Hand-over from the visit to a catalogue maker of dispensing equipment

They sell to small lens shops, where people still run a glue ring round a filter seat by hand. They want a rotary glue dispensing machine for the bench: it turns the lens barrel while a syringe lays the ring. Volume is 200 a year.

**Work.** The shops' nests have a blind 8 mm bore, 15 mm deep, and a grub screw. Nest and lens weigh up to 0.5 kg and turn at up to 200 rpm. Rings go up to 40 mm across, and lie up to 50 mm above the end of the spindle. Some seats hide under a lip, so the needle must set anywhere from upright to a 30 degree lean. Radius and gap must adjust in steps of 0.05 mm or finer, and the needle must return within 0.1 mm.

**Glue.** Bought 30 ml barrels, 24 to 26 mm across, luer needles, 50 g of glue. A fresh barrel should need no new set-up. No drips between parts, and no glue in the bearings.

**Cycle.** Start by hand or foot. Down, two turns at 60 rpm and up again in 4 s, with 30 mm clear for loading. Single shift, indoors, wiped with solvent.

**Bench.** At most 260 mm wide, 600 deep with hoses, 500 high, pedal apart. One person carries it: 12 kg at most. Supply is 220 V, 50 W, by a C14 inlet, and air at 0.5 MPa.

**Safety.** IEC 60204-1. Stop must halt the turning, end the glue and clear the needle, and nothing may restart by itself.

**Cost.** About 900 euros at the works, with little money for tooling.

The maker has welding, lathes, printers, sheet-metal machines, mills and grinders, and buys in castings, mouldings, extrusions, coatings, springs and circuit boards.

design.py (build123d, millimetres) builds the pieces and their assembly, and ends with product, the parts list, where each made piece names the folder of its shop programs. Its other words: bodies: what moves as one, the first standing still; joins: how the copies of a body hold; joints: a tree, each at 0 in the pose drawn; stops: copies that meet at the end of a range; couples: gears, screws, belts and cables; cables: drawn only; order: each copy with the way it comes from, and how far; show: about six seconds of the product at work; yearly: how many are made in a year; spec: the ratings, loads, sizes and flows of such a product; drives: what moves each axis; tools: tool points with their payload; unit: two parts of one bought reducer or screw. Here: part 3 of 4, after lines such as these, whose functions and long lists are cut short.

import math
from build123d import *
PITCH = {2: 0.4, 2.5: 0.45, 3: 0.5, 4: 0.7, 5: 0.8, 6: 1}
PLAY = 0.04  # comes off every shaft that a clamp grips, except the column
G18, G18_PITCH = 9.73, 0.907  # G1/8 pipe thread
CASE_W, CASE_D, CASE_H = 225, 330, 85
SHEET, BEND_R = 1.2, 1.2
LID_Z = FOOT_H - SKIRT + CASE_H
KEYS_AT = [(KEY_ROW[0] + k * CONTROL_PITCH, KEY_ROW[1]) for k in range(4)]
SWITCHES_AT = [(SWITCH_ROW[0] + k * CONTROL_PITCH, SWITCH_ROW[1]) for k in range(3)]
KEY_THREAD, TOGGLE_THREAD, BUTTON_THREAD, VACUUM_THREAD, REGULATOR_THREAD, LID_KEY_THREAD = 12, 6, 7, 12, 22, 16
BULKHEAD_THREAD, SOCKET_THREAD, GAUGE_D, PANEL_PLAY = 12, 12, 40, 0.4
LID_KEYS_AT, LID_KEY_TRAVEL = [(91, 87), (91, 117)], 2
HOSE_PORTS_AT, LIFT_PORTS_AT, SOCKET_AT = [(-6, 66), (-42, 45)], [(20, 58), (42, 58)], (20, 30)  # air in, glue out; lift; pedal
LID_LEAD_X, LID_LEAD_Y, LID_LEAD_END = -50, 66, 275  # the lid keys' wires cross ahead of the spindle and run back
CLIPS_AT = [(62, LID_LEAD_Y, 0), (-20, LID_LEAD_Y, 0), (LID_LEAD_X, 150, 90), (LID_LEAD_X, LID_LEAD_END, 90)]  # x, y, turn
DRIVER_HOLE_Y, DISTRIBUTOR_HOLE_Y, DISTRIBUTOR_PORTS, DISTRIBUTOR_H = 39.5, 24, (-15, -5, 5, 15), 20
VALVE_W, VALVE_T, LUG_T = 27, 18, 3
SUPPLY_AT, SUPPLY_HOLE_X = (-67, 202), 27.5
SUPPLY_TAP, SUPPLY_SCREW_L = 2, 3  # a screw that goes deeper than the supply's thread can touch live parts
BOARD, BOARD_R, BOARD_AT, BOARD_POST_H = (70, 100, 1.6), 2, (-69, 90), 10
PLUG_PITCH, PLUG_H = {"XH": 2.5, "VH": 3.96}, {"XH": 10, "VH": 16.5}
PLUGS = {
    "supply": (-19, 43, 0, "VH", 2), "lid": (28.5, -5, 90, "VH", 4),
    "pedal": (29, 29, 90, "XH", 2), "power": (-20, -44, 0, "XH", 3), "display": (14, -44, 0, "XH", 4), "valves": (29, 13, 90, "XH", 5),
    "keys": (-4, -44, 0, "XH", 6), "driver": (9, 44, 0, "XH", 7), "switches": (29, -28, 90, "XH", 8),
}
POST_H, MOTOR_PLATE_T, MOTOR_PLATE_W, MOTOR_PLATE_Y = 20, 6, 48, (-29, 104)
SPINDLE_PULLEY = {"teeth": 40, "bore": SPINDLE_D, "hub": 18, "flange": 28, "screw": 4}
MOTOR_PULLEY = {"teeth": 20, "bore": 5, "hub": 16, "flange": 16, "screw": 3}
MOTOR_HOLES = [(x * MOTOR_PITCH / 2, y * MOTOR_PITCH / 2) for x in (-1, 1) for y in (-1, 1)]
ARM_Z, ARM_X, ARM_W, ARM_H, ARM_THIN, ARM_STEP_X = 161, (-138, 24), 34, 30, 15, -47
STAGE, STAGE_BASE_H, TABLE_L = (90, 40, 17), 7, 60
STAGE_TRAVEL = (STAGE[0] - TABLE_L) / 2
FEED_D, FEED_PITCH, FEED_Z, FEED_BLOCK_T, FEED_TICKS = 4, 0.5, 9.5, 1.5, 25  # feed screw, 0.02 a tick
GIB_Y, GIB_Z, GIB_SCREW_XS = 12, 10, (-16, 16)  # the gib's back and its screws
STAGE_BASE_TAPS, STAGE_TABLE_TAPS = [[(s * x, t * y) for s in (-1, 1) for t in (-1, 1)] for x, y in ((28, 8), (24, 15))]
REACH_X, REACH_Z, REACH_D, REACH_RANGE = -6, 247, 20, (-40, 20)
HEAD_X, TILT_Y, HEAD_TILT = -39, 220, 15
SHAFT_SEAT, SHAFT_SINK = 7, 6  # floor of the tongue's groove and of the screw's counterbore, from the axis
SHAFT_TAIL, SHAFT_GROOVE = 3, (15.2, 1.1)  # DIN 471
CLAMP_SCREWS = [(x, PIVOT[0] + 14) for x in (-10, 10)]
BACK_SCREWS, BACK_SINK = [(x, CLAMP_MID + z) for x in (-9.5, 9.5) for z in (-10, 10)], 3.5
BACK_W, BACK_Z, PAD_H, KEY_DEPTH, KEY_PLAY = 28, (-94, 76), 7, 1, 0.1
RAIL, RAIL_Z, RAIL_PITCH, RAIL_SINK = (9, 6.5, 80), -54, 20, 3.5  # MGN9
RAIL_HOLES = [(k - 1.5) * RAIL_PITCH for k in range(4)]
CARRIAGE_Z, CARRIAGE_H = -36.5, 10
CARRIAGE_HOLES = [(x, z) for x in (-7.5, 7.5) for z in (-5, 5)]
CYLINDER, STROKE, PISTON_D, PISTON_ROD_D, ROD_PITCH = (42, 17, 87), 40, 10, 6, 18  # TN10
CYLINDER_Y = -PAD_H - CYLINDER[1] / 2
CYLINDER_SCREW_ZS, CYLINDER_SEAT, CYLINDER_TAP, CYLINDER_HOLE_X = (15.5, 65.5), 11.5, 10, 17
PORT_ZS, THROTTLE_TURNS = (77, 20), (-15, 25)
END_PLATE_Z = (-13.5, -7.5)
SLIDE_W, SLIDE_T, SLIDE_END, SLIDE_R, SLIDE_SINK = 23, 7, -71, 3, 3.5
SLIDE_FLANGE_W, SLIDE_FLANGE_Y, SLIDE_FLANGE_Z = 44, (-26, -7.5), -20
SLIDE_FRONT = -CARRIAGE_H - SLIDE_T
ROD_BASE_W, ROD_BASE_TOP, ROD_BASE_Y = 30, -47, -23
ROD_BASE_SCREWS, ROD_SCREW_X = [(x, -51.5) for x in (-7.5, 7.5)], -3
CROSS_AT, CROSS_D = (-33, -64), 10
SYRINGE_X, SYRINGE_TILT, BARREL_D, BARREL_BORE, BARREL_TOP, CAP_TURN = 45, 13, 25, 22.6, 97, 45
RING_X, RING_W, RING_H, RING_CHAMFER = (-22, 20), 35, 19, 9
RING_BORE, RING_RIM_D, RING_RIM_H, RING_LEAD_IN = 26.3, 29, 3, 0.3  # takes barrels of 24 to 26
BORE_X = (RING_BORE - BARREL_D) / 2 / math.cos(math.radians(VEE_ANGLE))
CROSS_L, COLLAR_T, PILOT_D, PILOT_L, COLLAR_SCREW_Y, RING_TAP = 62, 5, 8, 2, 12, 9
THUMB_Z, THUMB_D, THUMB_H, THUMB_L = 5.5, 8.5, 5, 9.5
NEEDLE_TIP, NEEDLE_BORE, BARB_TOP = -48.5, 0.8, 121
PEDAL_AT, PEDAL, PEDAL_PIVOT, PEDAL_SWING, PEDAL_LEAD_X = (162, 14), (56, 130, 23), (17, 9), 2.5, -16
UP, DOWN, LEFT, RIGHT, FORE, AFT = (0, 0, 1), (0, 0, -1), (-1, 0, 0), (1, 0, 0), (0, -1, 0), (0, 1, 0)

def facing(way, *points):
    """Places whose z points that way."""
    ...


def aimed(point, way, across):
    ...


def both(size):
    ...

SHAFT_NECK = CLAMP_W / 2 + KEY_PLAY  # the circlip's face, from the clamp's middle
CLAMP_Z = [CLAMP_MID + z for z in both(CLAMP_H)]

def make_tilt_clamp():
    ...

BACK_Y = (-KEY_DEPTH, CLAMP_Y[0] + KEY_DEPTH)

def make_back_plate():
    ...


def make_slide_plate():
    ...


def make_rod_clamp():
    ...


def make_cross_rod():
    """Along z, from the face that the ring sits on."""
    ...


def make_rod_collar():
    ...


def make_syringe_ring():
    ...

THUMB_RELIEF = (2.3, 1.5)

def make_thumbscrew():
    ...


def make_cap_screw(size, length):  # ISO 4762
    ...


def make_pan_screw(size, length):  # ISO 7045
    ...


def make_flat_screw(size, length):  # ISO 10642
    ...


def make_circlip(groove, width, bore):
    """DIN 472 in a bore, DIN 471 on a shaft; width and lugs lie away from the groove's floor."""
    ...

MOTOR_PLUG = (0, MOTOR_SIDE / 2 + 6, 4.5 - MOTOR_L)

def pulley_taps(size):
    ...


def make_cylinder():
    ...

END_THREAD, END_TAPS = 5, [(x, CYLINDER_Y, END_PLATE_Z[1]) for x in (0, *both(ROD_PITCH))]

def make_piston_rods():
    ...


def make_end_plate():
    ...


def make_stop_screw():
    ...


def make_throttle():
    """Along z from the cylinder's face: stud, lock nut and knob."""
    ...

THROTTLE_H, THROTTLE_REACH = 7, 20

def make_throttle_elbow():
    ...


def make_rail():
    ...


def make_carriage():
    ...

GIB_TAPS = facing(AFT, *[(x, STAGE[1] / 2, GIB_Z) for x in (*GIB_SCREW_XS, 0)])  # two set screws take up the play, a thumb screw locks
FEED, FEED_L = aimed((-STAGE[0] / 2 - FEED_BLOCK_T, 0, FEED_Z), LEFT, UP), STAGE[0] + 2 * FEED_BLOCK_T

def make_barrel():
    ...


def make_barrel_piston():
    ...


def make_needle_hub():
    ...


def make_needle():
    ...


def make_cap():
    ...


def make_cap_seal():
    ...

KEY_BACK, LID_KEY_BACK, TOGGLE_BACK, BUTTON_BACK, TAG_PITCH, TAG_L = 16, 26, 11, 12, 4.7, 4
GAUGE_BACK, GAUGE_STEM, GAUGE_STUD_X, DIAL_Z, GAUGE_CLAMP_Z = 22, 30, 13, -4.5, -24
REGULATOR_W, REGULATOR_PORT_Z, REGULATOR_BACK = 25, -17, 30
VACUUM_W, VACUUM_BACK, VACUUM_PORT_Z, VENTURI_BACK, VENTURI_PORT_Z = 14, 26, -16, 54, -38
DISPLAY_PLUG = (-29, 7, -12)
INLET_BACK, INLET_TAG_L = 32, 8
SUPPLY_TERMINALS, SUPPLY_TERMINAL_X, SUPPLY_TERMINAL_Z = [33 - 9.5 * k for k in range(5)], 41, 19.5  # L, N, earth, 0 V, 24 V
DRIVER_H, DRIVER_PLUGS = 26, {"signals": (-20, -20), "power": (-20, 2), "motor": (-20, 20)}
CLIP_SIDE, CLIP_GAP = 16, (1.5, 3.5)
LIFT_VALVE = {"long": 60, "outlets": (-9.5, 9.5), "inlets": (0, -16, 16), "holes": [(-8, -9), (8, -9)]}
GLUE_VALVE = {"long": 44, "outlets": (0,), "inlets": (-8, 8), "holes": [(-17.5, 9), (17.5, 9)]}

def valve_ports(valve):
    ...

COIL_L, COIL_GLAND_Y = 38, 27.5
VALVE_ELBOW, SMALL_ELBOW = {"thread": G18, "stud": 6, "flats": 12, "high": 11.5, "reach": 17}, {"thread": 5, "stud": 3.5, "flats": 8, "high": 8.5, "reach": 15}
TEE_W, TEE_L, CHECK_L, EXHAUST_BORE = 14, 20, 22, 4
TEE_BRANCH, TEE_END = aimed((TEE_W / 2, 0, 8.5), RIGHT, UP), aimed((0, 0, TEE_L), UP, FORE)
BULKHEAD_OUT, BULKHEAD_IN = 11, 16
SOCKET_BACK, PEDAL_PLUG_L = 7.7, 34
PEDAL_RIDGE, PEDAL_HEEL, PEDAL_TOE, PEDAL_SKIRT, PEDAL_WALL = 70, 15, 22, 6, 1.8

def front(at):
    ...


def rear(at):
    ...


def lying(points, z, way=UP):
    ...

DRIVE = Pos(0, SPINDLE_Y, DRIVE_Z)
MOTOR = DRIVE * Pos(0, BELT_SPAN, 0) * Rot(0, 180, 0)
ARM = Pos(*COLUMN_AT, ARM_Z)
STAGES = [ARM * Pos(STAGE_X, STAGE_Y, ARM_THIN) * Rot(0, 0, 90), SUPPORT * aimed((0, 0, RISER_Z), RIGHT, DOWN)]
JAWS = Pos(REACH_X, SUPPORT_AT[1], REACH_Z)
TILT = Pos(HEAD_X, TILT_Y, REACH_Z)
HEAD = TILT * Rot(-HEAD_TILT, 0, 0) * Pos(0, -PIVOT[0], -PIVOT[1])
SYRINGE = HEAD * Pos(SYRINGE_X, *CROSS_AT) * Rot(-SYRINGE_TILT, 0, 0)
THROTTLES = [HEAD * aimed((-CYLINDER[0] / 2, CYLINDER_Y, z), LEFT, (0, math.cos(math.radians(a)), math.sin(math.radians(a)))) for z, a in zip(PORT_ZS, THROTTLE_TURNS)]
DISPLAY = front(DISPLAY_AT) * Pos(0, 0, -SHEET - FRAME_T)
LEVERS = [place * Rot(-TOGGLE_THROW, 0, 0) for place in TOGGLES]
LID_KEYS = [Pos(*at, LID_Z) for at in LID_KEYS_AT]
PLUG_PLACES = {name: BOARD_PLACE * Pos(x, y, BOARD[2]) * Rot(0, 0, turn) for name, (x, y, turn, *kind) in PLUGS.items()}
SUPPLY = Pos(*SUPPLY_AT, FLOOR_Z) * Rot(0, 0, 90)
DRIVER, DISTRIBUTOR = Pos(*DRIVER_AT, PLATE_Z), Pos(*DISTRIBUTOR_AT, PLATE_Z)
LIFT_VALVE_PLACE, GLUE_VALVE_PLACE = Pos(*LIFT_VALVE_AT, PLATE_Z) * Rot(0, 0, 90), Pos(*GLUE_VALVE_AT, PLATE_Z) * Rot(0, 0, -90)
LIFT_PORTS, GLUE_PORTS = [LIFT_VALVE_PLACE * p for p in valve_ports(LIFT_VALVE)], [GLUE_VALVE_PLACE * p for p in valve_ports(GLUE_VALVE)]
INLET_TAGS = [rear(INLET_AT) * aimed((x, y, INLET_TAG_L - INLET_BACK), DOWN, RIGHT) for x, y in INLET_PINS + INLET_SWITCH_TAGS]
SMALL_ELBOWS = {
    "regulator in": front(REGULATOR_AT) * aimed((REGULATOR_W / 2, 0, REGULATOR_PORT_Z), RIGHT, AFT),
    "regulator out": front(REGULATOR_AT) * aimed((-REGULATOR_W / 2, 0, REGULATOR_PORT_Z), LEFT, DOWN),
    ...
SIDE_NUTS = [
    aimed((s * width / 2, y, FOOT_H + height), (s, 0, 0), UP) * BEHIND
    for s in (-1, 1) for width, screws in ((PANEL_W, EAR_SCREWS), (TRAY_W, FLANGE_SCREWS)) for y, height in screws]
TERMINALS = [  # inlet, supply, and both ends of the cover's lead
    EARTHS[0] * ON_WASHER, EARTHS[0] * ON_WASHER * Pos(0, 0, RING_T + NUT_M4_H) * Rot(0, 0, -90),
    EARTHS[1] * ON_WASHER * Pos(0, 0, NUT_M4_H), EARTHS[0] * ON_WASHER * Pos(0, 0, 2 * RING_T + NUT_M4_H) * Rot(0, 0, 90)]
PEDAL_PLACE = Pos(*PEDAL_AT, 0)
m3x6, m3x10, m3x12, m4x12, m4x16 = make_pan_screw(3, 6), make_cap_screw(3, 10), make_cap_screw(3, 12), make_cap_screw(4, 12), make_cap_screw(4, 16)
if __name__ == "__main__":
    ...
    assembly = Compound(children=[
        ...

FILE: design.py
        aimed((REACH_X, TILT_Y - SHAFT_SINK, REACH_Z), FORE, RIGHT) * make_cap_screw(6, 25),  # Shaft screw-1
        TILT * aimed((-SHAFT_NECK, 0, 0), LEFT, UP) * make_circlip(SHAFT_GROOVE[0], 2.2, False),  # Shaft circlip-1

        HEAD * make_tilt_clamp(),  # Tilt clamp-1
        *[HEAD * p * make_cap_screw(4, 25) for p in lying(CLAMP_SCREWS, CLAMP_Z[1])],  # Tilt screw
        HEAD * make_back_plate(),  # Back plate-1
        *[HEAD * p * make_cap_screw(3, 14) for p in facing(FORE, *[(x, BACK_Y[0] + BACK_SINK, z) for x, z in BACK_SCREWS])],  # Back plate screw
        HEAD * Pos(0, 0, RAIL_Z) * make_rail(),  # Rail-1
        *[HEAD * p * m3x10 for p in facing(FORE, *[(0, RAIL_SINK - RAIL[1], RAIL_Z + z) for z in RAIL_HOLES])],  # Rail screw
        HEAD * Pos(0, 0, CARRIAGE_Z) * make_carriage(),  # Carriage-1
        HEAD * make_cylinder(),  # Cylinder-1
        HEAD * make_piston_rods(),  # Piston rods-1
        HEAD * make_end_plate(),  # End plate-1
        HEAD * Pos(0, CYLINDER_Y, END_PLATE_Z[1]) * make_stop_screw(),  # Stop screw-1
        *[HEAD * p * make_cap_screw(3, 20) for p in facing(FORE, *[(0, -PAD_H - CYLINDER_SEAT, z) for z in CYLINDER_SCREW_ZS])],  # Cylinder screw
        *[p * make_throttle() for p in THROTTLES],  # Throttle
        *[p * make_throttle_elbow() for p in THROTTLES],  # Throttle elbow
        HEAD * make_slide_plate(),  # Slide plate-1
        *[HEAD * aimed((x, SLIDE_FRONT + SLIDE_SINK, CARRIAGE_Z + z), FORE, (1, 0, 1)) * m3x6 for x, z in CARRIAGE_HOLES],  # Carriage screw
        *[HEAD * p * make_pan_screw(3, 12) for p in lying([(s * CYLINDER_HOLE_X, CYLINDER_Y) for s in (-1, 1)], SLIDE_FLANGE_Z, DOWN)],  # End plate screw
        HEAD * make_rod_clamp(),  # Rod clamp-1
        *[HEAD * p * m3x12 for p in facing(FORE, *[(x, ROD_BASE_Y, z) for x, z in ROD_BASE_SCREWS])],  # Rod clamp screw
        HEAD * aimed((ROD_SCREW_X, CROSS_AT[0] - (CROSS_D - PLAY) / 2 - 8, CROSS_AT[1]), FORE, UP) * make_cap_screw(5, 8),  # Rod lock screw-1

        SYRINGE * Pos(RING_X[0], 0, 0) * Rot(0, 90, 0) * make_cross_rod(),  # Cross rod-1
        SYRINGE * Pos(RING_X[0] - COLLAR_T, 0, 0) * Rot(0, 90, 0) * make_rod_collar(),  # Rod collar-1
        SYRINGE * make_syringe_ring(),  # Syringe ring-1
        *[SYRINGE * p * make_flat_screw(3, 12) for p in facing(LEFT, *[(RING_X[0] - COLLAR_T, s * COLLAR_SCREW_Y, 0) for s in (-1, 1)])],  # Collar screw
        SYRINGE * aimed((BARREL_D / 2 + THUMB_L, 0, THUMB_Z), RIGHT, UP) * make_thumbscrew(),  # Thumbscrew-1
        SYRINGE * Rot(0, 0, CAP_TURN) * make_barrel(),  # Barrel-1
        SYRINGE * make_barrel_piston(),  # Barrel piston-1
        SYRINGE * Rot(0, 0, CAP_TURN) * make_cap(),  # Air cap-1
        SYRINGE * Pos(0, 0, 84.2) * make_cap_seal(),  # Air cap seal-1
        SYRINGE * make_needle_hub(),  # Needle hub-1
        SYRINGE * make_needle(),  # Needle-1
    ])


# ---------------------------------------------------------------- product


def copies(name, count):
    return [f"{name}-{k + 1}" for k in range(count)]


def one(*names):
    return [f"{name}-1" for name in names]


def point(place, x=0, y=0, z=0):
    return [round(v, 3) for v in (place * Pos(x, y, z)).position]


def toward(place, way):
    return [round(b - a, 4) for a, b in zip(place.position, (place * Pos(*way)).position)]


def thread(male, d, pitch, start, end):
    return {"male": male, "d": d, "pitch": pitch, "from": list(start), "to": list(end)}


def stud(d, pitch, z0, z1):
    return thread(True, d, pitch, (0, 0, z0), (0, 0, z1))


def tapped(d, depth, places):
    return [thread(False, d, PITCH.get(d, G18_PITCH), point(p), point(p, z=-depth)) for p in places]


def pulley_threads(size):
    return tapped(size["screw"], (size["hub"] - size["bore"]) / 2, pulley_taps(size))


def made(name, material, finish, **more):
    return {name: {"folder": name.lower().replace(" ", "_"), "material": material, "finish": finish, **more}}


def unit(sold_as, parts):
    """The pieces of one bought unit: material, finish, grams, and any threads."""
    return {name: {"bought": sold_as, "material": p[0], "finish": p[1], "grams": p[2], **({"threads": list(p[3:])} if p[3:] else {})} for name, p in parts.items()}


def panel_nut(name, d, pitch, high, finish, grams, material="brass"):
    return unit(f"panel nut M{d} x {pitch}", {name: (material, finish, grams, thread(False, d, pitch, (0, 0, 0), (0, 0, high)))})


ALUMINIUM, STAINLESS, BLACK, WHITE = "aluminium 6061-T6", "stainless steel 303", "#1c1c1e anodised", "#dfe2df paint"
STAINLESS_SHEET, SHAFTING, ACETAL = "stainless steel 304", "hardened shaft steel", "acetal (POM)"
BRIGHT_SCREWS = {
    "Side nut": "CLINCH M3", "Foot nut": "CLINCH M4", "Earth screw": "ISO7045 M4x12", "Board post": f"STANDOFF M3x{BOARD_POST_H}", "Earth nut": "ISO4032 M4",
    "Gauge nut": "ISO4032 M3", "Inlet nut": "ISO4032 M3", "Cover screw": "ISO7045 M3x6", "Foot screw": "ISO7045 M4x10", "Plate screw": "ISO7045 M4x8",
    "Supply screw": f"ISO7045 M3x{SUPPLY_SCREW_L}", "Board screw": "ISO7045 M3x6", "Bezel screw": "ISO7045 M2.5x10", "Display screw": "ISO7045 M2x6", "Inlet screw": "ISO10642 M3x8",
    "Arm screw": "ISO4762 M4x25", "Cylinder screw": "ISO4762 M3x20", "Carriage screw": "ISO7045 M3x6", "Collar screw": "ISO10642 M3x12",
    "Bearing inner ring": "BEARING 608", "Bearing outer ring": "BEARING 608",
}
BLACK_SCREWS = {  # those in the pulleys and on the slide are set with thread locker
    "Column foot screw": "ISO4762 M6x16", "Column screw": "ISO4762 M4x20", "Post screw": "ISO4762 M4x12", "Housing screw": "ISO4762 M3x10", "Motor screw": "ISO4762 M3x10",
    "Spindle pulley screw": "ISO4026 M4x5", "Motor pulley screw": "ISO4026 M3x5",
    "Riser screw": "ISO4762 M4x16", "Reach clamp screw": "ISO4762 M4x14", "Reach lock screw": "ISO4762 M4x30",
    "Valve screw": "ISO4762 M3x25", "Lug screw": "ISO4762 M3x10", "Stage screw": "ISO4762 M4x16", "Support screw": "ISO10642 M4x14",
    "Key screw": "ISO4762 M5x10", "Shaft screw": "ISO4762 M6x25", "Tilt screw": "ISO4762 M4x25", "Back plate screw": "ISO4762 M3x14", "Rail screw": "ISO4762 M3x10",
    "End plate screw": "ISO7045 M3x12", "Rod clamp screw": "ISO4762 M3x12", "Rod lock screw": "ISO4762 M5x8",
}
PLUG_NAMES = {
    "supply": "Supply plug", "lid": "Lid plug", "pedal": "Two-way plug", "power": "Three-way plug", "display": "Four-way plug", "valves": "Five-way plug",
    "keys": "Six-way plug", "driver": "Seven-way plug", "switches": "Eight-way plug",
}
pieces = {
    **made("Tray", "steel DC01", WHITE), **made("Cover", "steel DC01", WHITE), **made("Bezel", ALUMINIUM, BLACK),
    **made("Display frame", ALUMINIUM, "aluminium"), **made("Inner plate", ALUMINIUM, "aluminium"), **made("Control board", "FR4", "green"),
    **made("Motor plate", ALUMINIUM, "aluminium"), **made("Bearing housing", ALUMINIUM, "aluminium"), **made("Spindle", STAINLESS, "stainless steel"),
    **made("Flinger", ACETAL, "black plastic"), **made("Column foot", ALUMINIUM, "aluminium"), **made("Column", SHAFTING, "chrome"),
    **made("Arm", ALUMINIUM, BLACK), **made("Head support", ALUMINIUM, BLACK), **made("Reach clamp", ALUMINIUM, BLACK),
    **made("Reach rod", STAINLESS, "stainless steel"), **made("Tilt shaft", STAINLESS, "stainless steel"), **made("Tilt clamp", ALUMINIUM, BLACK),
    **made("Back plate", ALUMINIUM, BLACK), **made("Slide plate", ALUMINIUM, BLACK), **made("Rod clamp", ALUMINIUM, BLACK),
    **made("Cross rod", STAINLESS, "stainless steel"), **made("Rod collar", STAINLESS_SHEET, "stainless steel"),
    **made("Syringe ring", ALUMINIUM, "#2e3138 anodised", threads=[thread(False, 3, 0.5, (RING_X[1], 0, THUMB_Z), (BORE_X + RING_BORE / 2, 0, THUMB_Z))]),
    **made("Thumbscrew", STAINLESS, "stainless steel", threads=[stud(3, 0.5, -THUMB_RELIEF[1], -THUMB_L)]),
    **{name: {"bought": size, "finish": "stainless steel"} for name, size in BRIGHT_SCREWS.items()},
    **{name: {"bought": size, "finish": "blackened steel"} for name, size in BLACK_SCREWS.items()},
    **unit("rubber foot 20 x 12, screw hole M4, 9 kg", {"Rubber foot": ("rubber", "black rubber", 3.4), "Foot washer": ("steel", "zinc steel", 0.6)}),
    **unit("toothed lock washer DIN 6797 A 4.3", {"Toothed washer": ("spring steel", "zinc steel", 0.1)}),
    **unit("crimp ring terminal M4, red, 0.5-1.5 mm2", {"Ring terminal": ("copper", "tin", 0.6)}),
    **unit("male-female hexagon standoff M4 x 20 + 6, brass", {"Drive post": ("brass", "brass", 7, stud(4, 0.7, 0, -6), *tapped(4, 8, [Pos(0, 0, POST_H)]))}),
    "Wave washer": {"bought": "wave spring washer for bearing 608, 21.6 x 17.8 x 0.3, 30 N", "material": "spring steel", "finish": "bright steel", "grams": 0.3, "flexible": True},
    "Bore circlip": {"bought": "bore circlip DIN 472 22 x 1, groove 23 x 1.1", "material": "spring steel", "finish": "blackened steel", "grams": 1, "flexible": True},
    "Shaft circlip": {"bought": "shaft circlip DIN 471 16 x 1, groove 15.2 x 1.1", "material": "spring steel", "finish": "blackened steel", "grams": 0.8, "flexible": True},
    "Belt": {"bought": "timing belt round-tooth 2 mm, 6 wide, endless, 200 long, 100 teeth", "material": "rubber", "finish": "black rubber", "grams": 1.5, "flexible": True},
    **unit("NEMA stepper motor 17, 42 x 40, D shaft 5, 0.42 N m, 1.7 A", {
        "Motor": ("steel", "black paint", 200, *tapped(3, 4.5, lying(MOTOR_HOLES, 0))), "Motor rotor": ("steel", "ground steel", 80)}),
    **unit("timing pulley GT2, 40 teeth, 6 mm belt, bore 8", {"Spindle pulley": ("aluminium", "aluminium", 15, *pulley_threads(SPINDLE_PULLEY))}),
    **unit("timing pulley GT2, 20 teeth, 6 mm belt, bore 5", {"Motor pulley": ("aluminium", "aluminium", 6, *pulley_threads(MOTOR_PULLEY))}),
    **unit("pneumatic solenoid valve 5/2, G1/8, 24 V DC, 3 W", {
        "Lift valve": ("aluminium", "aluminium", 58, *tapped(G18, 8, valve_ports(LIFT_VALVE))), "Lift valve coil": ("PA6", "black plastic", 63)}),
    **unit("pneumatic solenoid valve 3/2, G1/8, 24 V DC, 3 W, direct acting, orifice 2.5, for pressure and vacuum", {
        "Glue valve": ("aluminium", "aluminium", 43, *tapped(G18, 8, valve_ports(GLUE_VALVE))), "Glue valve coil": ("PA6", "black plastic", 63)}),
    **unit("compact push-in elbow PL4-01, G1/8, for 4 mm tube, 1 MPa", {"Valve elbow": ("brass", "nickel", 9, stud(G18, G18_PITCH, 0, -VALVE_ELBOW["stud"]))}),
    **unit("compact push-in elbow PL4-M5, for 4 mm tube, 1 MPa", {"Small elbow": ("brass", "nickel", 5, stud(5, 0.8, 0, -SMALL_ELBOW["stud"]))}),
    **unit("sintered bronze silencer G1/8", {"Silencer": ("sintered bronze", "brass", 8, stud(G18, G18_PITCH, 0, -6))}),

    **unit("street tee G1/8 with M5 port, brass", {
        "Exhaust tee": ("brass", "nickel", 24, stud(G18, G18_PITCH, 0, -6), *tapped(G18, 5.5, [TEE_BRANCH]), *tapped(5, 5, [TEE_END]))}),
    **unit("check valve G1/8, male to female, bore 4, opens at 2 kPa", {
        "Check valve": ("brass", "nickel", 20, stud(G18, G18_PITCH, 0, -5), *tapped(G18, 7, [Pos(0, 0, CHECK_L)]))}),
    **unit("push-in distributor, four ways, 4 mm tube, 10 bar", {"Air distributor": ("acetal (POM)", "black plastic", 14)}),
    **unit("push-in bulkhead reducer M12, 6 to 4 mm tube", {"Hose bulkhead": ("brass", "nickel", 18, stud(BULKHEAD_THREAD, 1, 0, -14))}),
    **unit("push-in bulkhead union M12, 4 mm tube", {"Lift bulkhead": ("brass", "nickel", 19, stud(BULKHEAD_THREAD, 1, 0, -14))}),
    **unit("microstep driver DM320, 18 to 30 V, 2.2 A peak", {"Stepper driver": ("aluminium", "black paint", 90)}),
    **unit("enclosed power supply 220 V AC to 24 V 50 W, 2.2 A, 99 x 82 x 30, with terminal cover", {
        "Power supply": ("aluminium", "aluminium", 230, *tapped(3, SUPPLY_TAP, facing(DOWN, *[(s * SUPPLY_HOLE_X, 0, 0) for s in (-1, 1)]))),
        "Terminal cover": ("PC V0", "clear", 1.3)}),
    **{name: {"bought": f"JST {series} socket and plug, {ways} ways, {amps} A", "material": "PA6", "finish": "white plastic", "grams": round(grams * ways, 1)}
       for plug, name in PLUG_NAMES.items() for series, ways in [PLUGS[plug][3:]] for amps, grams in [{"XH": (3, 0.22), "VH": (10, 0.6)}[series]]},
    **unit("fully insulated push-on receptacle 4.8 x 0.8, 0.5-1.5 mm2", {"Tag receptacle": ("PA6", "red plastic", 0.6)}),
    **unit("self-adhesive flat cable clip 16 x 16, nylon", {"Cable clip": ("PA6", "white plastic", 0.7)}),
    **unit("character display 1602A with I2C adapter and plug, 5 V, 30 mA", {"Display board": ("FR4", "green", 15), "Display glass": ("glass", "#2b2e22 plastic", 23)}),
    **unit("square push switch 12 mm, latching, 3 A 250 V", {
        "Power key": ("PA6", "black plastic", 4, stud(KEY_THREAD, 1, 0, -8)), "Power key cap": ("ABS", "#c0201c plastic", 0.6)}),
    **unit("square push button 12 mm, momentary, 3 A 250 V", {
        "Menu key": ("PA6", "black plastic", 4, stud(KEY_THREAD, 1, 0, -8)), "Menu key cap": ("ABS", "#147a2c plastic", 0.6)}),
    **unit("rectangular push button 16 mm, momentary, normally open, 3 A", {
        "Start key": ("PA6", "black plastic", 8, stud(LID_KEY_THREAD, 1, 0, -12)), "Start key cap": ("PC", "#0c8f22 plastic", 2)}),
    **unit("rectangular push button 16 mm, momentary, normally closed, 3 A", {
        "Stop key": ("PA6", "black plastic", 8, stud(LID_KEY_THREAD, 1, 0, -12)), "Stop key cap": ("PC", "#901420 plastic", 2)}),
    **unit("miniature toggle switch MTS-102, long lever, 3 A 250 V", {"Toggle switch": ("brass", "nickel", 4.4, stud(TOGGLE_THREAD, 0.75, -SHEET, 7.5))}),
    **unit("push button 7 mm, momentary, 1 A", {
        "Glue button": ("brass", "nickel", 3, stud(BUTTON_THREAD, 0.75, -SHEET, 6.5)), "Glue button cap": ("ABS", "black plastic", 0.2)}),
    **panel_nut("Key nut", KEY_THREAD, 1, 2.5, "nickel", 1.2), **panel_nut("Bulkhead nut", BULKHEAD_THREAD, 1, 2.5, "nickel", 1.2),
    **panel_nut("Socket nut", SOCKET_THREAD, 1, 2.5, "nickel", 1.2), **panel_nut("Toggle nut", TOGGLE_THREAD, 0.75, 2, "nickel", 0.5),
    **panel_nut("Glue button nut", BUTTON_THREAD, 0.75, 2, "nickel", 0.8), **panel_nut("Vacuum valve nut", VACUUM_THREAD, 1, 3, "nickel", 2.7),
    **panel_nut("Regulator nut", REGULATOR_THREAD, 1, 4.5, "black plastic", 1.5, "acetal (POM)"), **panel_nut("Lid key nut", LID_KEY_THREAD, 1, 4, "black plastic", 0.5, "PA6"),
    **unit("panel pressure gauge 40, 0 to 1 MPa, M5 port, with clamp", {
        "Gauge": ("steel", "chrome", 62, *tapped(5, 5, facing(DOWN, (0, 0, -GAUGE_STEM))),
                  *[thread(True, 3, 0.5, (s * GAUGE_STUD_X, 0, -GAUGE_BACK), (s * GAUGE_STUD_X, 0, -GAUGE_STEM)) for s in (-1, 1)]),
        "Gauge dial": ("aluminium", "#c8d0dc paint", 1.5), "Gauge pointer": ("aluminium", "black paint", 0.2), "Gauge spacer": ("ABS", "black plastic", 0.5), "Gauge glass": ("PC", "clear", 1.3)}),
    **unit("U clamp for a 40 mm panel gauge", {"Gauge clamp": ("steel", "zinc steel", 10)}),
    **unit("miniature air regulator M5, 0.05 to 0.7 MPa", {
        "Regulator": ("aluminium", "black paint", 62, stud(REGULATOR_THREAD, 1, -SHEET, 7),
                      *tapped(5, 5, [*facing(LEFT, (-REGULATOR_W / 2, 0, REGULATOR_PORT_Z)), *facing(RIGHT, (REGULATOR_W / 2, 0, REGULATOR_PORT_Z)), *facing(DOWN, (0, 0, -REGULATOR_BACK))])),
        "Regulator knob": ("acetal (POM)", "black plastic", 6)}),
    **unit("panel needle valve M12, ports M5 and G1/8", {
        "Vacuum valve": ("brass", "nickel", 52, stud(VACUUM_THREAD, 1, -SHEET, 7), *tapped(5, 5, facing(LEFT, (-VACUUM_W / 2, 0, VACUUM_PORT_Z))), *tapped(G18, 7, facing(DOWN, (0, 0, -VACUUM_BACK))))}),
    **unit("venturi vacuum generator G1/8, nozzle 0.5", {
        "Venturi": ("brass", "brass", 42, stud(G18, G18_PITCH, -VACUUM_BACK, 6 - VACUUM_BACK), *tapped(5, 5, facing(FORE, (0, -VACUUM_W / 2, VENTURI_PORT_Z))), *tapped(G18, 7, facing(DOWN, (0, 0, -VENTURI_BACK))))}),
    **unit("IEC appliance inlet with switch and fuse, C14, 10 A, screwed", {"Mains inlet": ("PA6", "black plastic", 30)}),
    **unit("round panel socket GX12, back mounted, 2 pins, 5 A", {"Pedal socket": ("zinc", "nickel", 6, stud(SOCKET_THREAD, 1, -SHEET, 8.3))}),
    **unit("GX aviation plug GX12-2, 2 contacts, 5 mm cable, 125 V, 5 A", {"Pedal plug": ("zinc", "nickel", 12, thread(False, SOCKET_THREAD, 1, (0, 0, 3), (0, 0, 8.3)))}),
    **unit("foot switch, momentary, sprung, 10 A 250 V", {
        "Pedal base": ("ABS", "#1e1e20 plastic", 80), "Pedal treadle": ("ABS", "#26272a plastic", 28), "Pedal pin": ("steel", "zinc steel", 3.5)}),
    **unit("dovetail stage 40 x 90 with self-locking lead screw, gib and lock, 30 mm travel", {
        "Stage base": ("aluminium", BLACK, 80, *tapped(4, 6.5, facing(DOWN, *STAGE_BASE_TAPS))),
        "Stage table": ("aluminium", BLACK, 48, *tapped(4, 8, lying(STAGE_TABLE_TAPS, STAGE[2])), *tapped(3, STAGE[1] / 2 - GIB_Y - 0.3, GIB_TAPS)),
        "Stage knob": ("stainless steel 303", "stainless steel", 20), "Stage gib": ("brass", "brass", 9),
        "Stage gib screw": ("steel", "blackened steel", 0.3, stud(3, 0.5, 0, -8)), "Stage lock": ("stainless steel 303", "stainless steel", 3, stud(3, 0.5, 0, -10))}),
    **unit("profile rail and carriage miniature 9, standard, 80 long, 1.86 kN", {
        "Rail": ("bearing steel", "ground steel", 30), "Carriage": ("bearing steel", "ground steel", 16, *tapped(3, 3, facing(FORE, *[(x, -CARRIAGE_H, z) for x, z in CARRIAGE_HOLES])))}),
    **unit("twin-rod air cylinder TN10 x 40, double acting, 1 MPa", {
        "Cylinder": ("aluminium", "#e2e2de anodised", 125, *tapped(5, 5, facing(LEFT, *[(-CYLINDER[0] / 2, CYLINDER_Y, z) for z in PORT_ZS]))),
        "Piston rods": ("stainless steel 304", "chrome", 40, *[thread(True, 4, 0.7, (x, y, z), (x, y, z - END_THREAD)) for x, y, z in END_TAPS[1:]]),
        "Stop screw": ("steel", "zinc steel", 2, stud(4, 0.7, 0, -END_THREAD)),
        "End plate": ("steel", "blackened steel", 30, *tapped(4, 6, facing(UP, *END_TAPS)), *tapped(3, 6, lying([(s * CYLINDER_HOLE_X, CYLINDER_Y) for s in (-1, 1)], END_PLATE_Z[0], DOWN)))}),
    **unit("one-way throttle elbow M5, 4 mm tube", {"Throttle": ("brass", "brass", 6, stud(5, 0.8, 0, -3.5)), "Throttle elbow": ("PBT", "black plastic", 2)}),
    **unit("dispensing barrel 30 ml with piston, luer lock", {"Barrel": ("PP", "#c6c7c6 plastic", 10), "Barrel piston": ("HDPE", "white plastic", 1.5)}),
    **unit("barrel adapter 30 ml with O-ring", {"Air cap": ("acetal (POM)", "#17702c plastic", 9), "Air cap seal": ("rubber NBR", "black rubber", 0.2)}),
    **unit("dispensing needle, 0.8 bore, luer lock", {"Needle hub": ("PP", "#8fd0b0 plastic", 0.3), "Needle": ("stainless steel 304", "stainless steel", 0.1)}),
}


def table(k):
    """What slides with the table of the first or second stage."""
    return [f"Stage table-{k}", f"Stage gib-{k}", f"Stage lock-{k}", f"Stage gib screw-{2 * k - 1}", f"Stage gib screw-{2 * k}"]


bodies = {
    "frame": one("Tray"),
    "spindle": [*one("Spindle", "Flinger", "Spindle pulley"), *copies("Spindle pulley screw", 2), *copies("Bearing inner ring", 2)],
    "rotor": [*one("Motor rotor", "Motor pulley"), *copies("Motor pulley screw", 2)],
    "arm": [*one("Arm", "Stage base"), *copies("Arm screw", 2), *copies("Stage screw", 4)],
    "feed knob": one("Stage knob"),
    "support": [*table(1), "Head support-1", "Stage base-2", *copies("Support screw", 4), *copies("Riser screw", 4)],
    "height knob": ["Stage knob-2"],
    "riser": [*table(2), *one("Reach clamp", "Key screw"), *copies("Reach clamp screw", 4), *copies("Reach lock screw", 2)],
    "reach": one("Reach rod", "Tilt shaft", "Shaft screw", "Shaft circlip"),
    "head": [*one("Tilt clamp", "Back plate", "Rail", "Cylinder"), *copies("Tilt screw", 2), *copies("Back plate screw", 4), *copies("Rail screw", 4),
             *copies("Cylinder screw", 2), *copies("Throttle", 2), *copies("Throttle elbow", 2)],
    "slide": [*one("Slide plate", "Carriage", "Piston rods", "End plate", "Stop screw", "Rod clamp", "Rod lock screw"),
              *copies("Carriage screw", 4), *copies("End plate screw", 2), *copies("Rod clamp screw", 2)],
    "syringe": [*one("Cross rod", "Rod collar", "Syringe ring", "Thumbscrew", "Barrel", "Barrel piston", "Air cap", "Air cap seal", "Needle hub", "Needle"), *copies("Collar screw", 2)],
    "start key": one("Start key cap"), "stop key": one("Stop key cap"), "treadle": one("Pedal treadle"),
}

HEAD_UP, HEAD_DOWN, HEAD_FORE, HEAD_AFT, SYRINGE_UP = toward(HEAD, UP), toward(HEAD, DOWN), toward(HEAD, FORE), toward(HEAD, AFT), toward(SYRINGE, UP)
CROSS_IN = ROD_BASE_W / 2 - (SYRINGE_X + RING_X[0] - COLLAR_T)
FEED_TURN = 360 * STAGE_TRAVEL / FEED_PITCH
joints = [
    {"name": "spindle", "type": "hinge", "on": "frame", "moves": "spindle", "at": point(DRIVE), "axis": UP},
    {"name": "rotor", "type": "hinge", "on": "frame", "moves": "rotor", "at": point(MOTOR), "axis": UP},
    {"name": "column", "type": "turn-slide", "on": "frame", "moves": "arm", "at": point(ARM), "axis": UP,
     "range": {"slide": [LID_Z - ARM_Z, 220], "turn": [-180, 180]}, "comes_out": True, "holds_by": one("Arm", "Column")},
    {"name": "feed knob", "type": "hinge", "on": "arm", "moves": "feed knob", "at": point(STAGES[0] * FEED), "axis": FORE, "range": [-FEED_TURN, FEED_TURN]},
    {"name": "fine feed", "type": "slide", "on": "arm", "moves": "support", "at": point(STAGES[0], z=STAGE_BASE_H), "axis": AFT,
     "range": [-STAGE_TRAVEL, STAGE_TRAVEL], "holds_by": one("Stage gib", "Stage base")},
    {"name": "height knob", "type": "hinge", "on": "support", "moves": "height knob", "at": point(STAGES[1] * FEED), "axis": UP, "range": [-FEED_TURN, FEED_TURN],
     "holds_by": ["Stage knob-2", "Stage table-2"]},  # the lead angle of 2.5 degrees locks itself
    {"name": "fine height", "type": "slide", "on": "support", "moves": "riser", "at": point(STAGES[1], z=STAGE_BASE_H), "axis": DOWN,
     "range": [-STAGE_TRAVEL, STAGE_TRAVEL], "holds_by": ["Stage gib-2", "Stage base-2"]},
    {"name": "reach", "type": "slide", "on": "riser", "moves": "reach", "at": point(JAWS), "axis": AFT, "range": list(REACH_RANGE), "holds_by": one("Reach clamp", "Reach rod")},
    {"name": "tilt", "type": "hinge", "on": "reach", "moves": "head", "at": point(TILT), "axis": RIGHT, "range": [-68, 60], "after": {"reach": -20}, "holds_by": one("Tilt clamp", "Tilt shaft")},
    {"name": "lift", "type": "slide", "on": "head", "moves": "slide", "at": point(HEAD, 0, -CARRIAGE_H, CARRIAGE_Z), "axis": HEAD_DOWN, "range": [0, STROKE]},
    {"name": "cross rod", "type": "turn-slide", "on": "slide", "moves": "syringe", "at": point(HEAD, 0, *CROSS_AT), "axis": RIGHT,
     "range": {"slide": [CROSS_IN, 36], "turn": [-19, 187]}, "comes_out": True, "holds_by": one("Rod lock screw", "Cross rod")},
    # The two keys and the treadle come back by their own springs, and the front keys, toggles and knobs move inside their units
    {"name": "start", "type": "slide", "on": "frame", "moves": "start key", "at": point(LID_KEYS[0]), "axis": DOWN, "range": [0, LID_KEY_TRAVEL], "holds_by": "hand"},
    {"name": "stop", "type": "slide", "on": "frame", "moves": "stop key", "at": point(LID_KEYS[1]), "axis": DOWN, "range": [0, LID_KEY_TRAVEL], "holds_by": "hand"},
    {"name": "pedal", "type": "hinge", "on": "frame", "moves": "treadle", "at": point(PEDAL_PLACE, 0, *PEDAL_PIVOT), "axis": LEFT, "range": [0, PEDAL_SWING], "holds_by": "hand"},
]
stops = [
    {"joint": "column.slide", "at": LID_Z - ARM_Z, "between": one("Arm", "Cover")},
    *[{"joint": joint, "at": s * STAGE_TRAVEL, "between": [f"Stage table-{k}", f"Stage base-{k}"]} for k, joint in enumerate(("fine feed", "fine height"), 1) for s in (-1, 1)],
    *[{"joint": "reach", "at": at, "between": one("Reach rod", "Key screw")} for at in REACH_RANGE],
    {"joint": "lift", "at": 0, "between": one("Stop screw", "Cylinder")}, {"joint": "lift", "at": STROKE, "between": one("Piston rods", "Cylinder")},
    {"joint": "cross rod.slide", "at": CROSS_IN, "between": one("Rod collar", "Rod clamp")},
    *[{"joint": key.lower(), "at": at, "between": one(f"{key} key cap", f"{key} key")} for key in ("Start", "Stop") for at in (0, LID_KEY_TRAVEL)],
    {"joint": "pedal", "at": PEDAL_SWING, "between": one("Pedal treadle", "Pedal base")},
]
BOARD_PLUGS = one(*PLUG_NAMES.values())
joins = [
    *[[name, "Tray-1", "press"] for name in (*copies("Side nut", 8), *copies("Foot nut", 3), *copies("Board post", 4))],
    *[[name, "Spindle-1", "press"] for name in (*copies("Bearing inner ring", 2), "Flinger-1")],
    ["Cross rod-1", "Rod collar-1", "press"], ["Column-1", "Column foot-1", "clamp"],
    *[[name, "Mains inlet-1", "press"] for name in copies("Tag receptacle", len(INLET_TAGS))],
    *[[name, "Cover-1", "glue"] for name in copies("Cable clip", len(CLIPS_AT))],
    ["Bore circlip-1", "Bearing housing-1", "snap"], ["Shaft circlip-1", "Tilt shaft-1", "snap"],
    *[[name, "Control board-1", "solder"] for name in BOARD_PLUGS],  # the socket is soldered, its plug pulls out
    ["Gauge pointer-1", "Gauge-1", "press"],  # on the arbor of the gauge's movement, which turns it
    ["Needle hub-1", "Barrel-1", "press"],  # a quarter turn of the luer lock draws the taper tight
    ["Air cap seal-1", "Barrel-1", "press"],  # squeezed in the bore, while the cap's claws hold under the barrel's flange
]


def put(names, way=None, travel=40, **more):
    return {"put": one(names) if isinstance(names, str) else names, **({"from": list(way), "travel": travel} if way else {}), **more}


def group(name, steps):
    return {"group": name, "steps": steps}


def bearing(k):
    return [f"Bearing inner ring-{k}", f"Bearing outer ring-{k}"]


def stage(k):
    return [f"Stage base-{k}", f"Stage knob-{k}", *table(k)]


order = [
    put("Tray"),
    *[put([name], path=[toward(place, (0, 0, 10)), [0, CASE_D / 2 - place.position.Y, 0], [0, 0, 100]]) for name, place in zip(copies("Side nut", 8), SIDE_NUTS)],
    put(copies("Foot nut", 3), UP, 100), put(copies("Board post", 4), DOWN, 20),  # nuts and posts are pressed in before the tray is coated
    group("shaft", [put("Spindle"), put(bearing(1), DOWN), put(bearing(2), UP, 50)]),
    group("cartridge", [put("Bearing housing"), put(["@shaft"], UP, 70), put("Wave washer", UP), put("Bore circlip", UP), put("Flinger", UP)]),
    group("belt", [put(one("Spindle pulley", "Motor pulley")), put("Belt", in_place="wound")]),  # laid round both pulleys, which then go on together
    group("drive", [  # belted and tensioned on the bench; for service it lifts out whole, after its four screws from above
        put("Motor plate"), put(["@cartridge"], UP), put(copies("Housing screw", 4), DOWN), put(one("Motor", "Motor rotor"), UP), put(copies("Motor screw", 4), DOWN),
        put(["@belt"], DOWN), put(one("Spindle pulley screw", "Motor pulley screw"), AFT, 10), put(["Spindle pulley screw-2", "Motor pulley screw-2"], RIGHT, 10)]),
    group("lift valve", [
        put(one("Lift valve", "Lift valve coil")), put(copies("Valve elbow", 2), LEFT), put(["Valve elbow-3", *copies("Silencer", 2)], RIGHT)]),
    group("glue valve", [
        put(one("Glue valve", "Glue valve coil")), put(["Valve elbow-4"], RIGHT), put("Exhaust tee", LEFT), put(["Valve elbow-5", "Small elbow-7"], LEFT),
        put("Check valve", UP), put(["Silencer-4"], UP)]),
    group("chassis", [
        put("Inner plate"), put(["Column foot-1", *copies("Drive post", 4)], UP), put(copies("Column foot screw", 4), UP, 60),
        put("Column", UP, 60), put(copies("Column screw", 2), RIGHT),  # the clamp is drawn tight first, then the flange's screws
        put(["@lift valve"], UP, 60), put(["@glue valve"], UP, 60), put(["@drive"], UP), put(copies("Post screw", 4), UP, 60),
        put(one("Stepper driver", "Air distributor"), UP, 60), put([*copies("Valve screw", 4), *copies("Lug screw", 4)], UP, 80)]),
    put(one("Glue button", "Glue button cap"), path=[[0, 25, 0], [0, 0, 100]]), put("Glue button nut", FORE),
    group("regulator", [put(one("Regulator", "Regulator knob")), put(["Small elbow-1"], RIGHT), put(["Small elbow-2"], LEFT), put(["Small elbow-3"], AFT)]),
    put(["@regulator"], path=[[0, 40, 0], [0, 0, 100]]),
    put(["@chassis"], path=[[0, -12, 0], [0, 0, 120]]),
    put(copies("Plate screw", 6), DOWN, 20), *[put(list(foot), DOWN, 20) for foot in zip(copies("Rubber foot", 4), copies("Foot washer", 4))], put(copies("Foot screw", 4), DOWN, 25),
    group("display", [put("Display frame"), put(one("Display board", "Display glass"), AFT), put(copies("Display screw", 4), AFT)]),
    put(["@display"], AFT, 15), put("Bezel", FORE), put(copies("Bezel screw", 2), FORE),
    put(one("Power key", "Power key cap"), FORE), *[put([f"Menu key-{k}", f"Menu key cap-{k}"], FORE) for k in (1, 2, 3)], put(copies("Key nut", 4), AFT, 22),
    *[put([f"Toggle switch-{k + 1}"], path=[[0, 8.8, 0], toward(lever, (0, 0, -5.4)), [0, 18, 0], [0, 0, 100]]) for k, lever in enumerate(LEVERS)],
    *[put([f"Toggle nut-{k + 1}"], path=[[0, -7.6, 0], toward(lever, (0, 0, 30))]) for k, lever in enumerate(LEVERS)],
    put(one("Gauge", "Gauge dial", "Gauge pointer", "Gauge spacer", "Gauge glass"), FORE), put("Gauge clamp", AFT, 32), put(copies("Gauge nut", 2), AFT, 10),
    group("vacuum", [put("Vacuum valve"), put("Venturi", AFT), put(["Silencer-3"], AFT), put(["Small elbow-4"], LEFT), put(["Small elbow-5"], DOWN)]),
    put(["@vacuum"], path=[[0, 42, 0], [0, 0, 60]]), put(one("Regulator nut", "Vacuum valve nut"), FORE), put(["Small elbow-6"], AFT, 10),
    put(one("Power supply", "Terminal cover"), UP, 100), put(copies("Supply screw", 2), DOWN, 20),
    group("board", [put("Control board"), put(BOARD_PLUGS, UP)]),
    put(["@board"], UP, 100), put(copies("Board screw", 4), UP, 100),
    put("Earth screw", DOWN, 20), put("Toothed washer", UP, 100), put("Ring terminal", UP, 100), put("Earth nut", UP, 100),
    put(["Ring terminal-2"], UP, 100), put(["Ring terminal-4"], UP, 100), put(["Earth nut-2"], UP, 100),
    put("Pedal socket", path=[[0, -10, 0], [0, 0, 25], [0, -20, 0], [0, 0, 70]]), put("Socket nut", AFT),
    put(["Mains inlet-1", *copies("Hose bulkhead", 2), *copies("Lift bulkhead", 2)], AFT), put(copies("Inlet screw", 2), AFT),
    put([*copies("Inlet nut", 2), *copies("Bulkhead nut", 4)], FORE, 18),
    put(copies("Tag receptacle", len(INLET_TAGS)), FORE, 12),
    group("arm", [
        put("Arm"), put(stage(1), UP), put(copies("Stage screw", 4), DOWN), put("Head support", UP), put(copies("Support screw", 4), UP, 100),
        put(stage(2), RIGHT), put(copies("Riser screw", 4), LEFT), put("Reach clamp", RIGHT), put(copies("Reach clamp screw", 4), RIGHT)]),
    put(["@arm"], UP, 260), put(copies("Arm screw", 2), FORE),
    group("reach", [put("Reach rod"), put("Tilt shaft", FORE), put("Shaft screw", FORE)]),
    put(["@reach"], FORE, 90), put(["Key screw-1", *copies("Reach lock screw", 2)], UP, 70),
    group("head", [
        put("Back plate"), put("Tilt clamp", HEAD_AFT), put(copies("Back plate screw", 4), HEAD_FORE),
        put("Rail", HEAD_FORE), put(copies("Rail screw", 4), HEAD_FORE), put("Carriage", HEAD_DOWN, 80),
        put(one("Cylinder", "Piston rods", "End plate", "Stop screw"), HEAD_FORE), put(copies("Cylinder screw", 2), HEAD_FORE),  # held against the shoulder
        *[put([f"Throttle-{k}", f"Throttle elbow-{k}"], LEFT) for k in (1, 2)],
        put("Slide plate", HEAD_FORE), put(copies("Carriage screw", 4), HEAD_FORE), put(copies("End plate screw", 2), HEAD_DOWN, 90),
        put("Rod clamp", HEAD_FORE), put(copies("Rod clamp screw", 2), HEAD_FORE)]),
    put(["@head"], LEFT, 60), put("Shaft circlip", LEFT), put(copies("Tilt screw", 2), HEAD_UP, 100),
    group("holder", [put("Cross rod"), put("Rod collar", RIGHT), put("Syringe ring", RIGHT), put(copies("Collar screw", 2), LEFT, 80)]),
    put(["@holder"], RIGHT, 70), put("Rod lock screw", HEAD_FORE),
    group("syringe", [
        put(one("Barrel", "Barrel piston")), put(one("Needle hub", "Needle"), toward(SYRINGE, DOWN)),
        put(one("Air cap", "Air cap seal"), SYRINGE_UP, turn={"at": point(SYRINGE), "axis": SYRINGE_UP, "angle": 90})]),
    put(["@syringe"], SYRINGE_UP, 80), put("Thumbscrew", RIGHT),
    group("lid", [
        put("Cover"), put(["Earth screw-2"], LEFT), put(["Toothed washer-2"], RIGHT), put(["Earth nut-4"], RIGHT), put(["Ring terminal-3"], RIGHT), put(["Earth nut-3"], RIGHT),
        put(one("Start key", "Start key cap"), UP), put(one("Stop key", "Stop key cap"), UP), put(copies("Lid key nut", 2), DOWN), put(copies("Cable clip", len(CLIPS_AT)), DOWN)]),
    put(["@lid"], path=[[0, 0, 34], [0, -CASE_D - 15, 0]]),  # it lifts over the spindle and draws forward off the column; its leads are joined while it stands in front
    put(copies("Cover screw", 8)[:4], LEFT, 15), put(copies("Cover screw", 8)[4:], RIGHT, 12),
    put("Pedal plug", AFT), put(one("Pedal base", "Pedal treadle", "Pedal pin"), UP),
]

# ---------------------------------------------------------------- tubes and wires

BENDING = 3.5  # bend radius, in diameters


def cable(d, finish, through):
    return {"d": d, "finish": finish, "through": [[body, [round(v, 2) for v in p], [round(v, 3) for v in way]] for body, p, way in through]}


def laid(d, finish, *corners, radius=0):
    """A tube or wire from corner to corner, with every bend rounded."""
    at = [Vector(*corner) for corner in corners]
    runs = [b - a for a, b in zip(at, at[1:])]
    ways = [run.normalized() for run in runs]
    legs = [0, *[max(radius, BENDING * d) * math.tan(math.radians(u.get_angle(v)) / 2) for u, v in zip(ways, ways[1:])], 0]
    room = [min(1, (run.length - 1) / max(a + b, 1)) for run, a, b in zip(runs, legs, legs[1:])]
    through = [("frame", at[0], ways[0])]
    for k in range(1, len(runs)):
        u, v, leg = ways[k - 1], ways[k], legs[k] * min(room[k - 1], room[k])
        crown = at[k] + (v - u).normalized() * leg * math.tan(math.radians(u.get_angle(v)) / 4)
        through += [("frame", at[k] - u * leg, u), ("frame", crown, (u + v).normalized()), ("frame", at[k] + v * leg, v)]
    return cable(d, finish, [*through, ("frame", at[-1], ways[-1])])


def hung(d, finish, start, end, **points):
    """A hose that hangs free from a port on the first body to one on the case, through points that go with each body."""
    on = [body for body, some in points.items() for _ in some]
    at = [start.position, *[Vector(p) for some in points.values() for p in some], end.position]
    ways = [((c - b).normalized() * (b - a).length + (b - a).normalized() * (c - b).length).normalized() for a, b, c in zip(at, at[1:], at[2:])]
    ends = [Vector(*toward(start, UP)), Vector(*toward(end, DOWN))]
    return cable(d, finish, [
        (on[0], at[0] - ends[0] * PUSHED_IN, ends[0]), (on[0], at[0], ends[0]), *zip(on, at[1:], ways),
        ("frame", at[-1], ends[1]), ("frame", at[-1] + ends[1] * PUSHED_IN, ends[1])])


def out(place, reach, depth=0):
    """From a port or terminal straight out to the first corner."""
    return [point(place, z=-depth), point(place, z=reach)]


def into(place, reach, depth=0):
    return out(place, reach, depth)[::-1]


def mouth(place, size):
    return place * aimed((size["reach"], 0, size["high"]), RIGHT, UP)


def inside(place, depth, x=0, y=0):
    return place * aimed((x, y, -depth), DOWN, RIGHT)


def pin(name, k):
    """The k-th way of a plug on the control board."""
    series, ways = PLUGS[name][3:]
    return PLUG_PLACES[name] * Pos((k - (ways - 1) / 2) * PLUG_PITCH[series], 0, PLUG_H[series])


def lid_wire(k, tag):
    """From a lid key up to the clips, through them to the rear, and in a free loop forward to the plug."""
    x, y, z = point(tag)
    lane, top, low, back = (-3, -1, 3, 1)[k], LID_Z - SHEET - sum(CLIP_GAP) / 2, z - 10, LID_LEAD_END + 22
    rise = (x, LID_LEAD_Y + lane) if y < LID_KEYS_AT[1][1] else (x, y - 15)
    join = [] if y < LID_KEYS_AT[1][1] else [(72 + 2 * k, y - 22, top), (72 + 2 * k, LID_LEAD_Y + lane, top)]
    run = LID_LEAD_X + lane
    return laid(1.5, PAIR[k % 2], (x, y, z), (x, y, low), (*rise, low), (*rise, top), *join, (run, LID_LEAD_Y + lane, top), (run, back, top), (run, back, 70),
                (run, 112, 70), *into(pin("lid", k), 70 - point(pin("lid", k))[2] - 2 * k))


PUSHED_IN, TAG_XS = 8, both(TAG_PITCH)
BLUE, CLEAR_TUBE, GREY, BLACK_LEAD, PAIR = "#123f9e plastic", "#b9b8b2 plastic", "grey plastic", "black rubber", ("red plastic", "black plastic")
LIVE, NEUTRAL, EARTH = "brown plastic", "blue plastic", "green-yellow plastic"
SMALL = {name: mouth(place, SMALL_ELBOW) for name, place in SMALL_ELBOWS.items()}
LIFT_A, LIFT_B, LIFT_P, GLUE_A, GLUE_P = [mouth(place, VALVE_ELBOW) for place in LIFT_PORTS[:3] + GLUE_PORTS[:2]]
AIR = [DISTRIBUTOR * Pos(0, y, DISTRIBUTOR_H) for y in DISTRIBUTOR_PORTS]
AIR_IN, GLUE_IN, *LIFT_INS = [inside(rear(at), BULKHEAD_IN) for at in HOSE_PORTS_AT + LIFT_PORTS_AT]
GLUE_OUT, *LIFT_OUTS = [rear(at) * Pos(0, 0, BULKHEAD_OUT) for at in HOSE_PORTS_AT[1:] + LIFT_PORTS_AT]
THROTTLE_MOUTHS = [place * aimed((THROTTLE_REACH, 0, THROTTLE_H), RIGHT, UP) for place in THROTTLES]
INLET_L, INLET_N, INLET_E, SWITCH_L, SWITCH_N, SWITCHED_L, SWITCHED_N = [place * Pos(0, 0, INLET_TAG_L) for place in INLET_TAGS]
SUPPLY_L, SUPPLY_N, SUPPLY_E, SUPPLY_0V, SUPPLY_24V = [SUPPLY * aimed((SUPPLY_TERMINAL_X + 3.25, y, SUPPLY_TERMINAL_Z - 1.3), RIGHT, UP) for y in SUPPLY_TERMINALS]
RINGS = [place * aimed((17, 0, 1.65), RIGHT, UP) for place in TERMINALS]
DRIVER_AT_PLUG = {name: DRIVER * Pos(x, y, DRIVER_H) for name, (x, y) in DRIVER_PLUGS.items()}
COILS = [place * aimed((valve["long"] / 2 + COIL_L + 8, COIL_GLAND_Y, VALVE_T / 2), RIGHT, UP) for place, valve in ((LIFT_VALVE_PLACE, LIFT_VALVE), (GLUE_VALVE_PLACE, GLUE_VALVE))]
KEY_TAGS = [inside(front(at), KEY_BACK + TAG_L, x) for at in KEYS_AT for x in TAG_XS]
SWITCH_TAGS = [*[inside(front(at), TOGGLE_BACK + TAG_L, 0, y) for at in SWITCHES_AT[:2] for y in (TAG_PITCH, 0)], *[inside(front(SWITCHES_AT[2]), BUTTON_BACK + TAG_L, x) for x in TAG_XS]]
START_TAGS, STOP_TAGS = [[inside(place, LID_KEY_BACK + TAG_L, x) for x in TAG_XS] for place in LID_KEYS]
SOCKET_TAGS = [inside(rear(SOCKET_AT), SOCKET_BACK + TAG_L, x) for x in TAG_XS]

# Air, 0.5 MPa at the rear bulkhead, all tubes 4 x 2.5 PU:
#   distributor -> 5/2 lift valve -> two bulkheads -> throttles -> cylinder (at rest the valve holds the slide up)
#   distributor -> regulator and gauge -> P of the 3/2 glue valve; its A -> bulkhead -> 6 mm hose -> syringe
#   distributor -> needle valve -> venturi -> tee in R of the glue valve, which sucks back between shots
#   R -> tee -> check valve -> silencer: the barrel's air blows off past the venturi in 0.05 to 0.2 s; then the check valve shuts and holds the vacuum
tubes = [
    laid(4, BLUE, *out(AIR_IN, 42, PUSHED_IN), *into(AIR[3], 37, PUSHED_IN)),
    laid(4, BLUE, *out(AIR[0], 21, PUSHED_IN), *into(LIFT_P, 15, PUSHED_IN)),
    laid(4, BLUE, *out(AIR[1], 31, PUSHED_IN), (106, 215, 72), (106, 50, 72), *into(SMALL["regulator in"], 21, PUSHED_IN)),
    laid(4, BLUE, *out(AIR[2], 43, PUSHED_IN), (54, 200, 84), (54, 75, 77), *into(SMALL["vacuum in"], 18, PUSHED_IN)),
    laid(4, BLUE, point(SMALL["regulator gauge"], z=-PUSHED_IN), point(SMALL["gauge"], z=-PUSHED_IN)),
    laid(4, BLUE, *out(SMALL["regulator out"], 18, PUSHED_IN), (33, 85, 72), (33, 114, 76), *into(GLUE_P, 29, PUSHED_IN)),
    laid(4, BLUE, *out(SMALL["vacuum out"], 22, PUSHED_IN), *into(SMALL["suck-back"], 18, PUSHED_IN)),
    laid(4, BLUE, *out(GLUE_A, 15, PUSHED_IN), (66, 165, 60), (66, 250, 59), (25, 292, 57), *into(GLUE_IN, 22, PUSHED_IN)),
    laid(4, BLUE, *out(LIFT_A, 23, PUSHED_IN), (32, 215, 70), *into(LIFT_INS[0], 25, PUSHED_IN)),
    laid(4, BLUE, *out(LIFT_B, 23, PUSHED_IN), *into(LIFT_INS[1], 25, PUSHED_IN)),
    hung(4, BLUE, THROTTLE_MOUTHS[0], LIFT_OUTS[1], head=[(-61, 220, 327)],
         reach=[(-24, 237, 297), (-13, 241, 285), (1, 248, 267), (9, 257, 252), (15, 269, 247), (24, 283, 258)], arm=[(34, 297, 277)],
         frame=[(54, 322, 387), (62, 326, 408), (76, 340, 418), (88, 354, 402), (90, 356, 360), (89, 356, 290), (88, 357, 200), (88, 358, 120), (83, 368, 85), (65, 372, 71), (46, 360, 70)]),
    hung(4, BLUE, THROTTLE_MOUTHS[1], LIFT_OUTS[0], head=[(-62, 208, 303)],
         reach=[(-24, 231, 292), (-13, 235, 283), (2, 241, 265), (10, 249, 249), (16, 263, 243), (26, 278, 256)], arm=[(35, 292, 277)],
         frame=[(57, 316, 376), (63, 320, 396), (74, 335, 408), (83, 349, 391), (84, 350, 350), (83, 350, 280), (82, 351, 200), (82, 352, 120), (75, 364, 85), (52, 380, 74), (27, 366, 70)]),
    hung(6, CLEAR_TUBE, SYRINGE * Pos(0, 0, BARB_TOP), GLUE_OUT, syringe=[(5, 203, 350), (4, 228, 357), (6, 260, 339)], arm=[(36, 320, 283), (66, 345, 228)],
         frame=[(75, 365, 165), (67, 383, 110), (50, 394, 77), (35, 410, 40), (28, 440, 12), (44, 472, 9), (66, 478, 31), (71, 457, 54), (68, 430, 70), (71, 412, 103), (49, 418, 127), (12, 424, 120),
                (-17, 420, 105), (-51, 395, 77), (-48, 366, 61)]),
]

# Rails
#   220 V AC, 0.3 A: C14 inlet, its slow 2 A fuse and two-pole switch -> power supply; all tags are sleeved and the screws covered.
#     Earth goes to a screw in the tray, and from there to the supply and to a screw in the cover, both on bare metal.
#   24 V, 2.2 A: power supply -> plug "supply" -> power key -> 1.85 A self-resetting fuse on the control board.
#   24 V drive rail, 1.3 A: through an 8 A relay on the board, to both valves and, past a thermistor against the inrush, the stepper driver.
#     The start key pulls the relay in, and its second contact holds it through the stop key's closed contact. Stop, a pulled lid plug or a power cut
#     drops it, and only the start key brings it back, whatever the controller does.
#   5 V, 0.1 A: regulator on the control board, for the controller, the display and the inputs.
# Loads and inputs
#   Spindle motor, 1.5 A a phase: stepper driver, 4 x 0.34 mm2; the driver has its supply and step, direction and enable from plug "driver".
#   Lift valve and glue valve, 0.125 A each: a MOSFET and a diode each, plug "valves".
#   Start key and pedal: optocouplers, plugs "lid" and "pedal". A third optocoupler, across the relay's coil, tells the controller of a stop.
#   Menu keys: plug "keys". Motor, cylinder and dispense switches: plug "switches". Display: I2C, plug "display".
wires = [
    laid(2.2, LIVE, *out(INLET_L, 17), *into(SWITCH_L, 17)),
    laid(2.2, NEUTRAL, *out(INLET_N, 17), *into(SWITCH_N, 17)),
    laid(2.2, LIVE, *out(SWITCHED_L, 30), (-100, 262, 60), *into(SUPPLY_L, 16)),
    laid(2.2, NEUTRAL, *out(SWITCHED_N, 22), (-90.5, 266, 50), *into(SUPPLY_N, 17)),
    laid(2.2, EARTH, *out(INLET_E, 19), *into(RINGS[0], 11, 4)),
    laid(2.2, EARTH, *out(RINGS[1], 9, 4), (-50, 311, 38), (-56, 270, 32), *into(SUPPLY_E, 24)),
    laid(2.2, EARTH, *out(RINGS[2], 208, 4), (-101, 50, 88), (-95, 212, 88), (-50, 238, 51), (-50, 259, 51), *into(RINGS[3], 9, 4)),  # a loop that reaches the cover when it is drawn off
    *[laid(1.8, PAIR[k], *out(terminal, 13), point(terminal, 20 + 4 * k, 0, 13), *into(pin("supply", k), 12 + 4 * k)) for k, terminal in enumerate((SUPPLY_24V, SUPPLY_0V))],
    *[laid(1.8, PAIR[k], *out(pin("driver", k), 23), *into(DRIVER_AT_PLUG["power"] * Pos(0, 2 - 4 * k, 0), 11 - 2 * k)) for k in (0, 1)],
    laid(3.5, GREY, *out(pin("driver", 4.5), 29), *into(DRIVER_AT_PLUG["signals"], 15)),
    laid(4, BLACK_LEAD, *out(DRIVER_AT_PLUG["motor"], 19), *into(MOTOR * aimed(MOTOR_PLUG, AFT, UP), 25)),
    laid(3, BLACK_LEAD, *out(COILS[0], 12, 5), (45, 286, 51), (33, 255, 51), (30, 142, 54), (-28, 142, 54), *into(pin("valves", 3.5), 20)),
    laid(3, BLACK_LEAD, *out(COILS[1], 12, 5), (32, 48, 28), (24, 60, 58), (-26, 76, 58), *into(pin("valves", 0.5), 22)),
    laid(3.5, GREY, *out(inside(DISPLAY, -DISPLAY_PLUG[2], *DISPLAY_PLUG[:2]), 25), *into(pin("display", 1.5), 36)),
    *[laid(1.5, PAIR[0], *out(tag, 9), point(tag * Pos(0, -18, 9)), *into(pin("power", 2 * k), 9)) for k, tag in enumerate(KEY_TAGS[:2])],
    *[laid(1.2, PAIR[k % 2], *out(tag, 8), point(tag * Pos(0, 2 * k - 27, 8)), *into(pin("keys", k), 18 - 2 * k)) for k, tag in enumerate(KEY_TAGS[2:])],
    *[laid(1.2, PAIR[k % 2], *out(tag, 8 + 2 * k), point(pin("switches", k), 0, -16, 9), *into(pin("switches", k), 9)) for k, tag in enumerate(SWITCH_TAGS)],
    *[lid_wire(k, tag) for k, tag in enumerate(START_TAGS + STOP_TAGS)],  # the loop rolls forward with the cover
    *[laid(1.2, PAIR[k], *out(tag, 14 - 2 * k), (-29 - 2 * k, 304 + 2 * k, 44), (-29 - 2 * k, 270, 47), (-29 - 2 * k, 140, 47), *into(pin("pedal", k), 13 - 2 * k)) for k, tag in enumerate(SOCKET_TAGS)],
    laid(4, BLACK_LEAD, *out(PEDAL_PLACE * aimed((PEDAL_LEAD_X, PEDAL[1] - PEDAL_WALL - 1, 3), AFT, UP), 30), (128, 240, 2), (128, 490, 2), (10, 490, 2),
         *into(rear(SOCKET_AT) * Pos(0, 0, PEDAL_PLUG_L), 50, 5), radius=35),
]
cables = tubes + wires
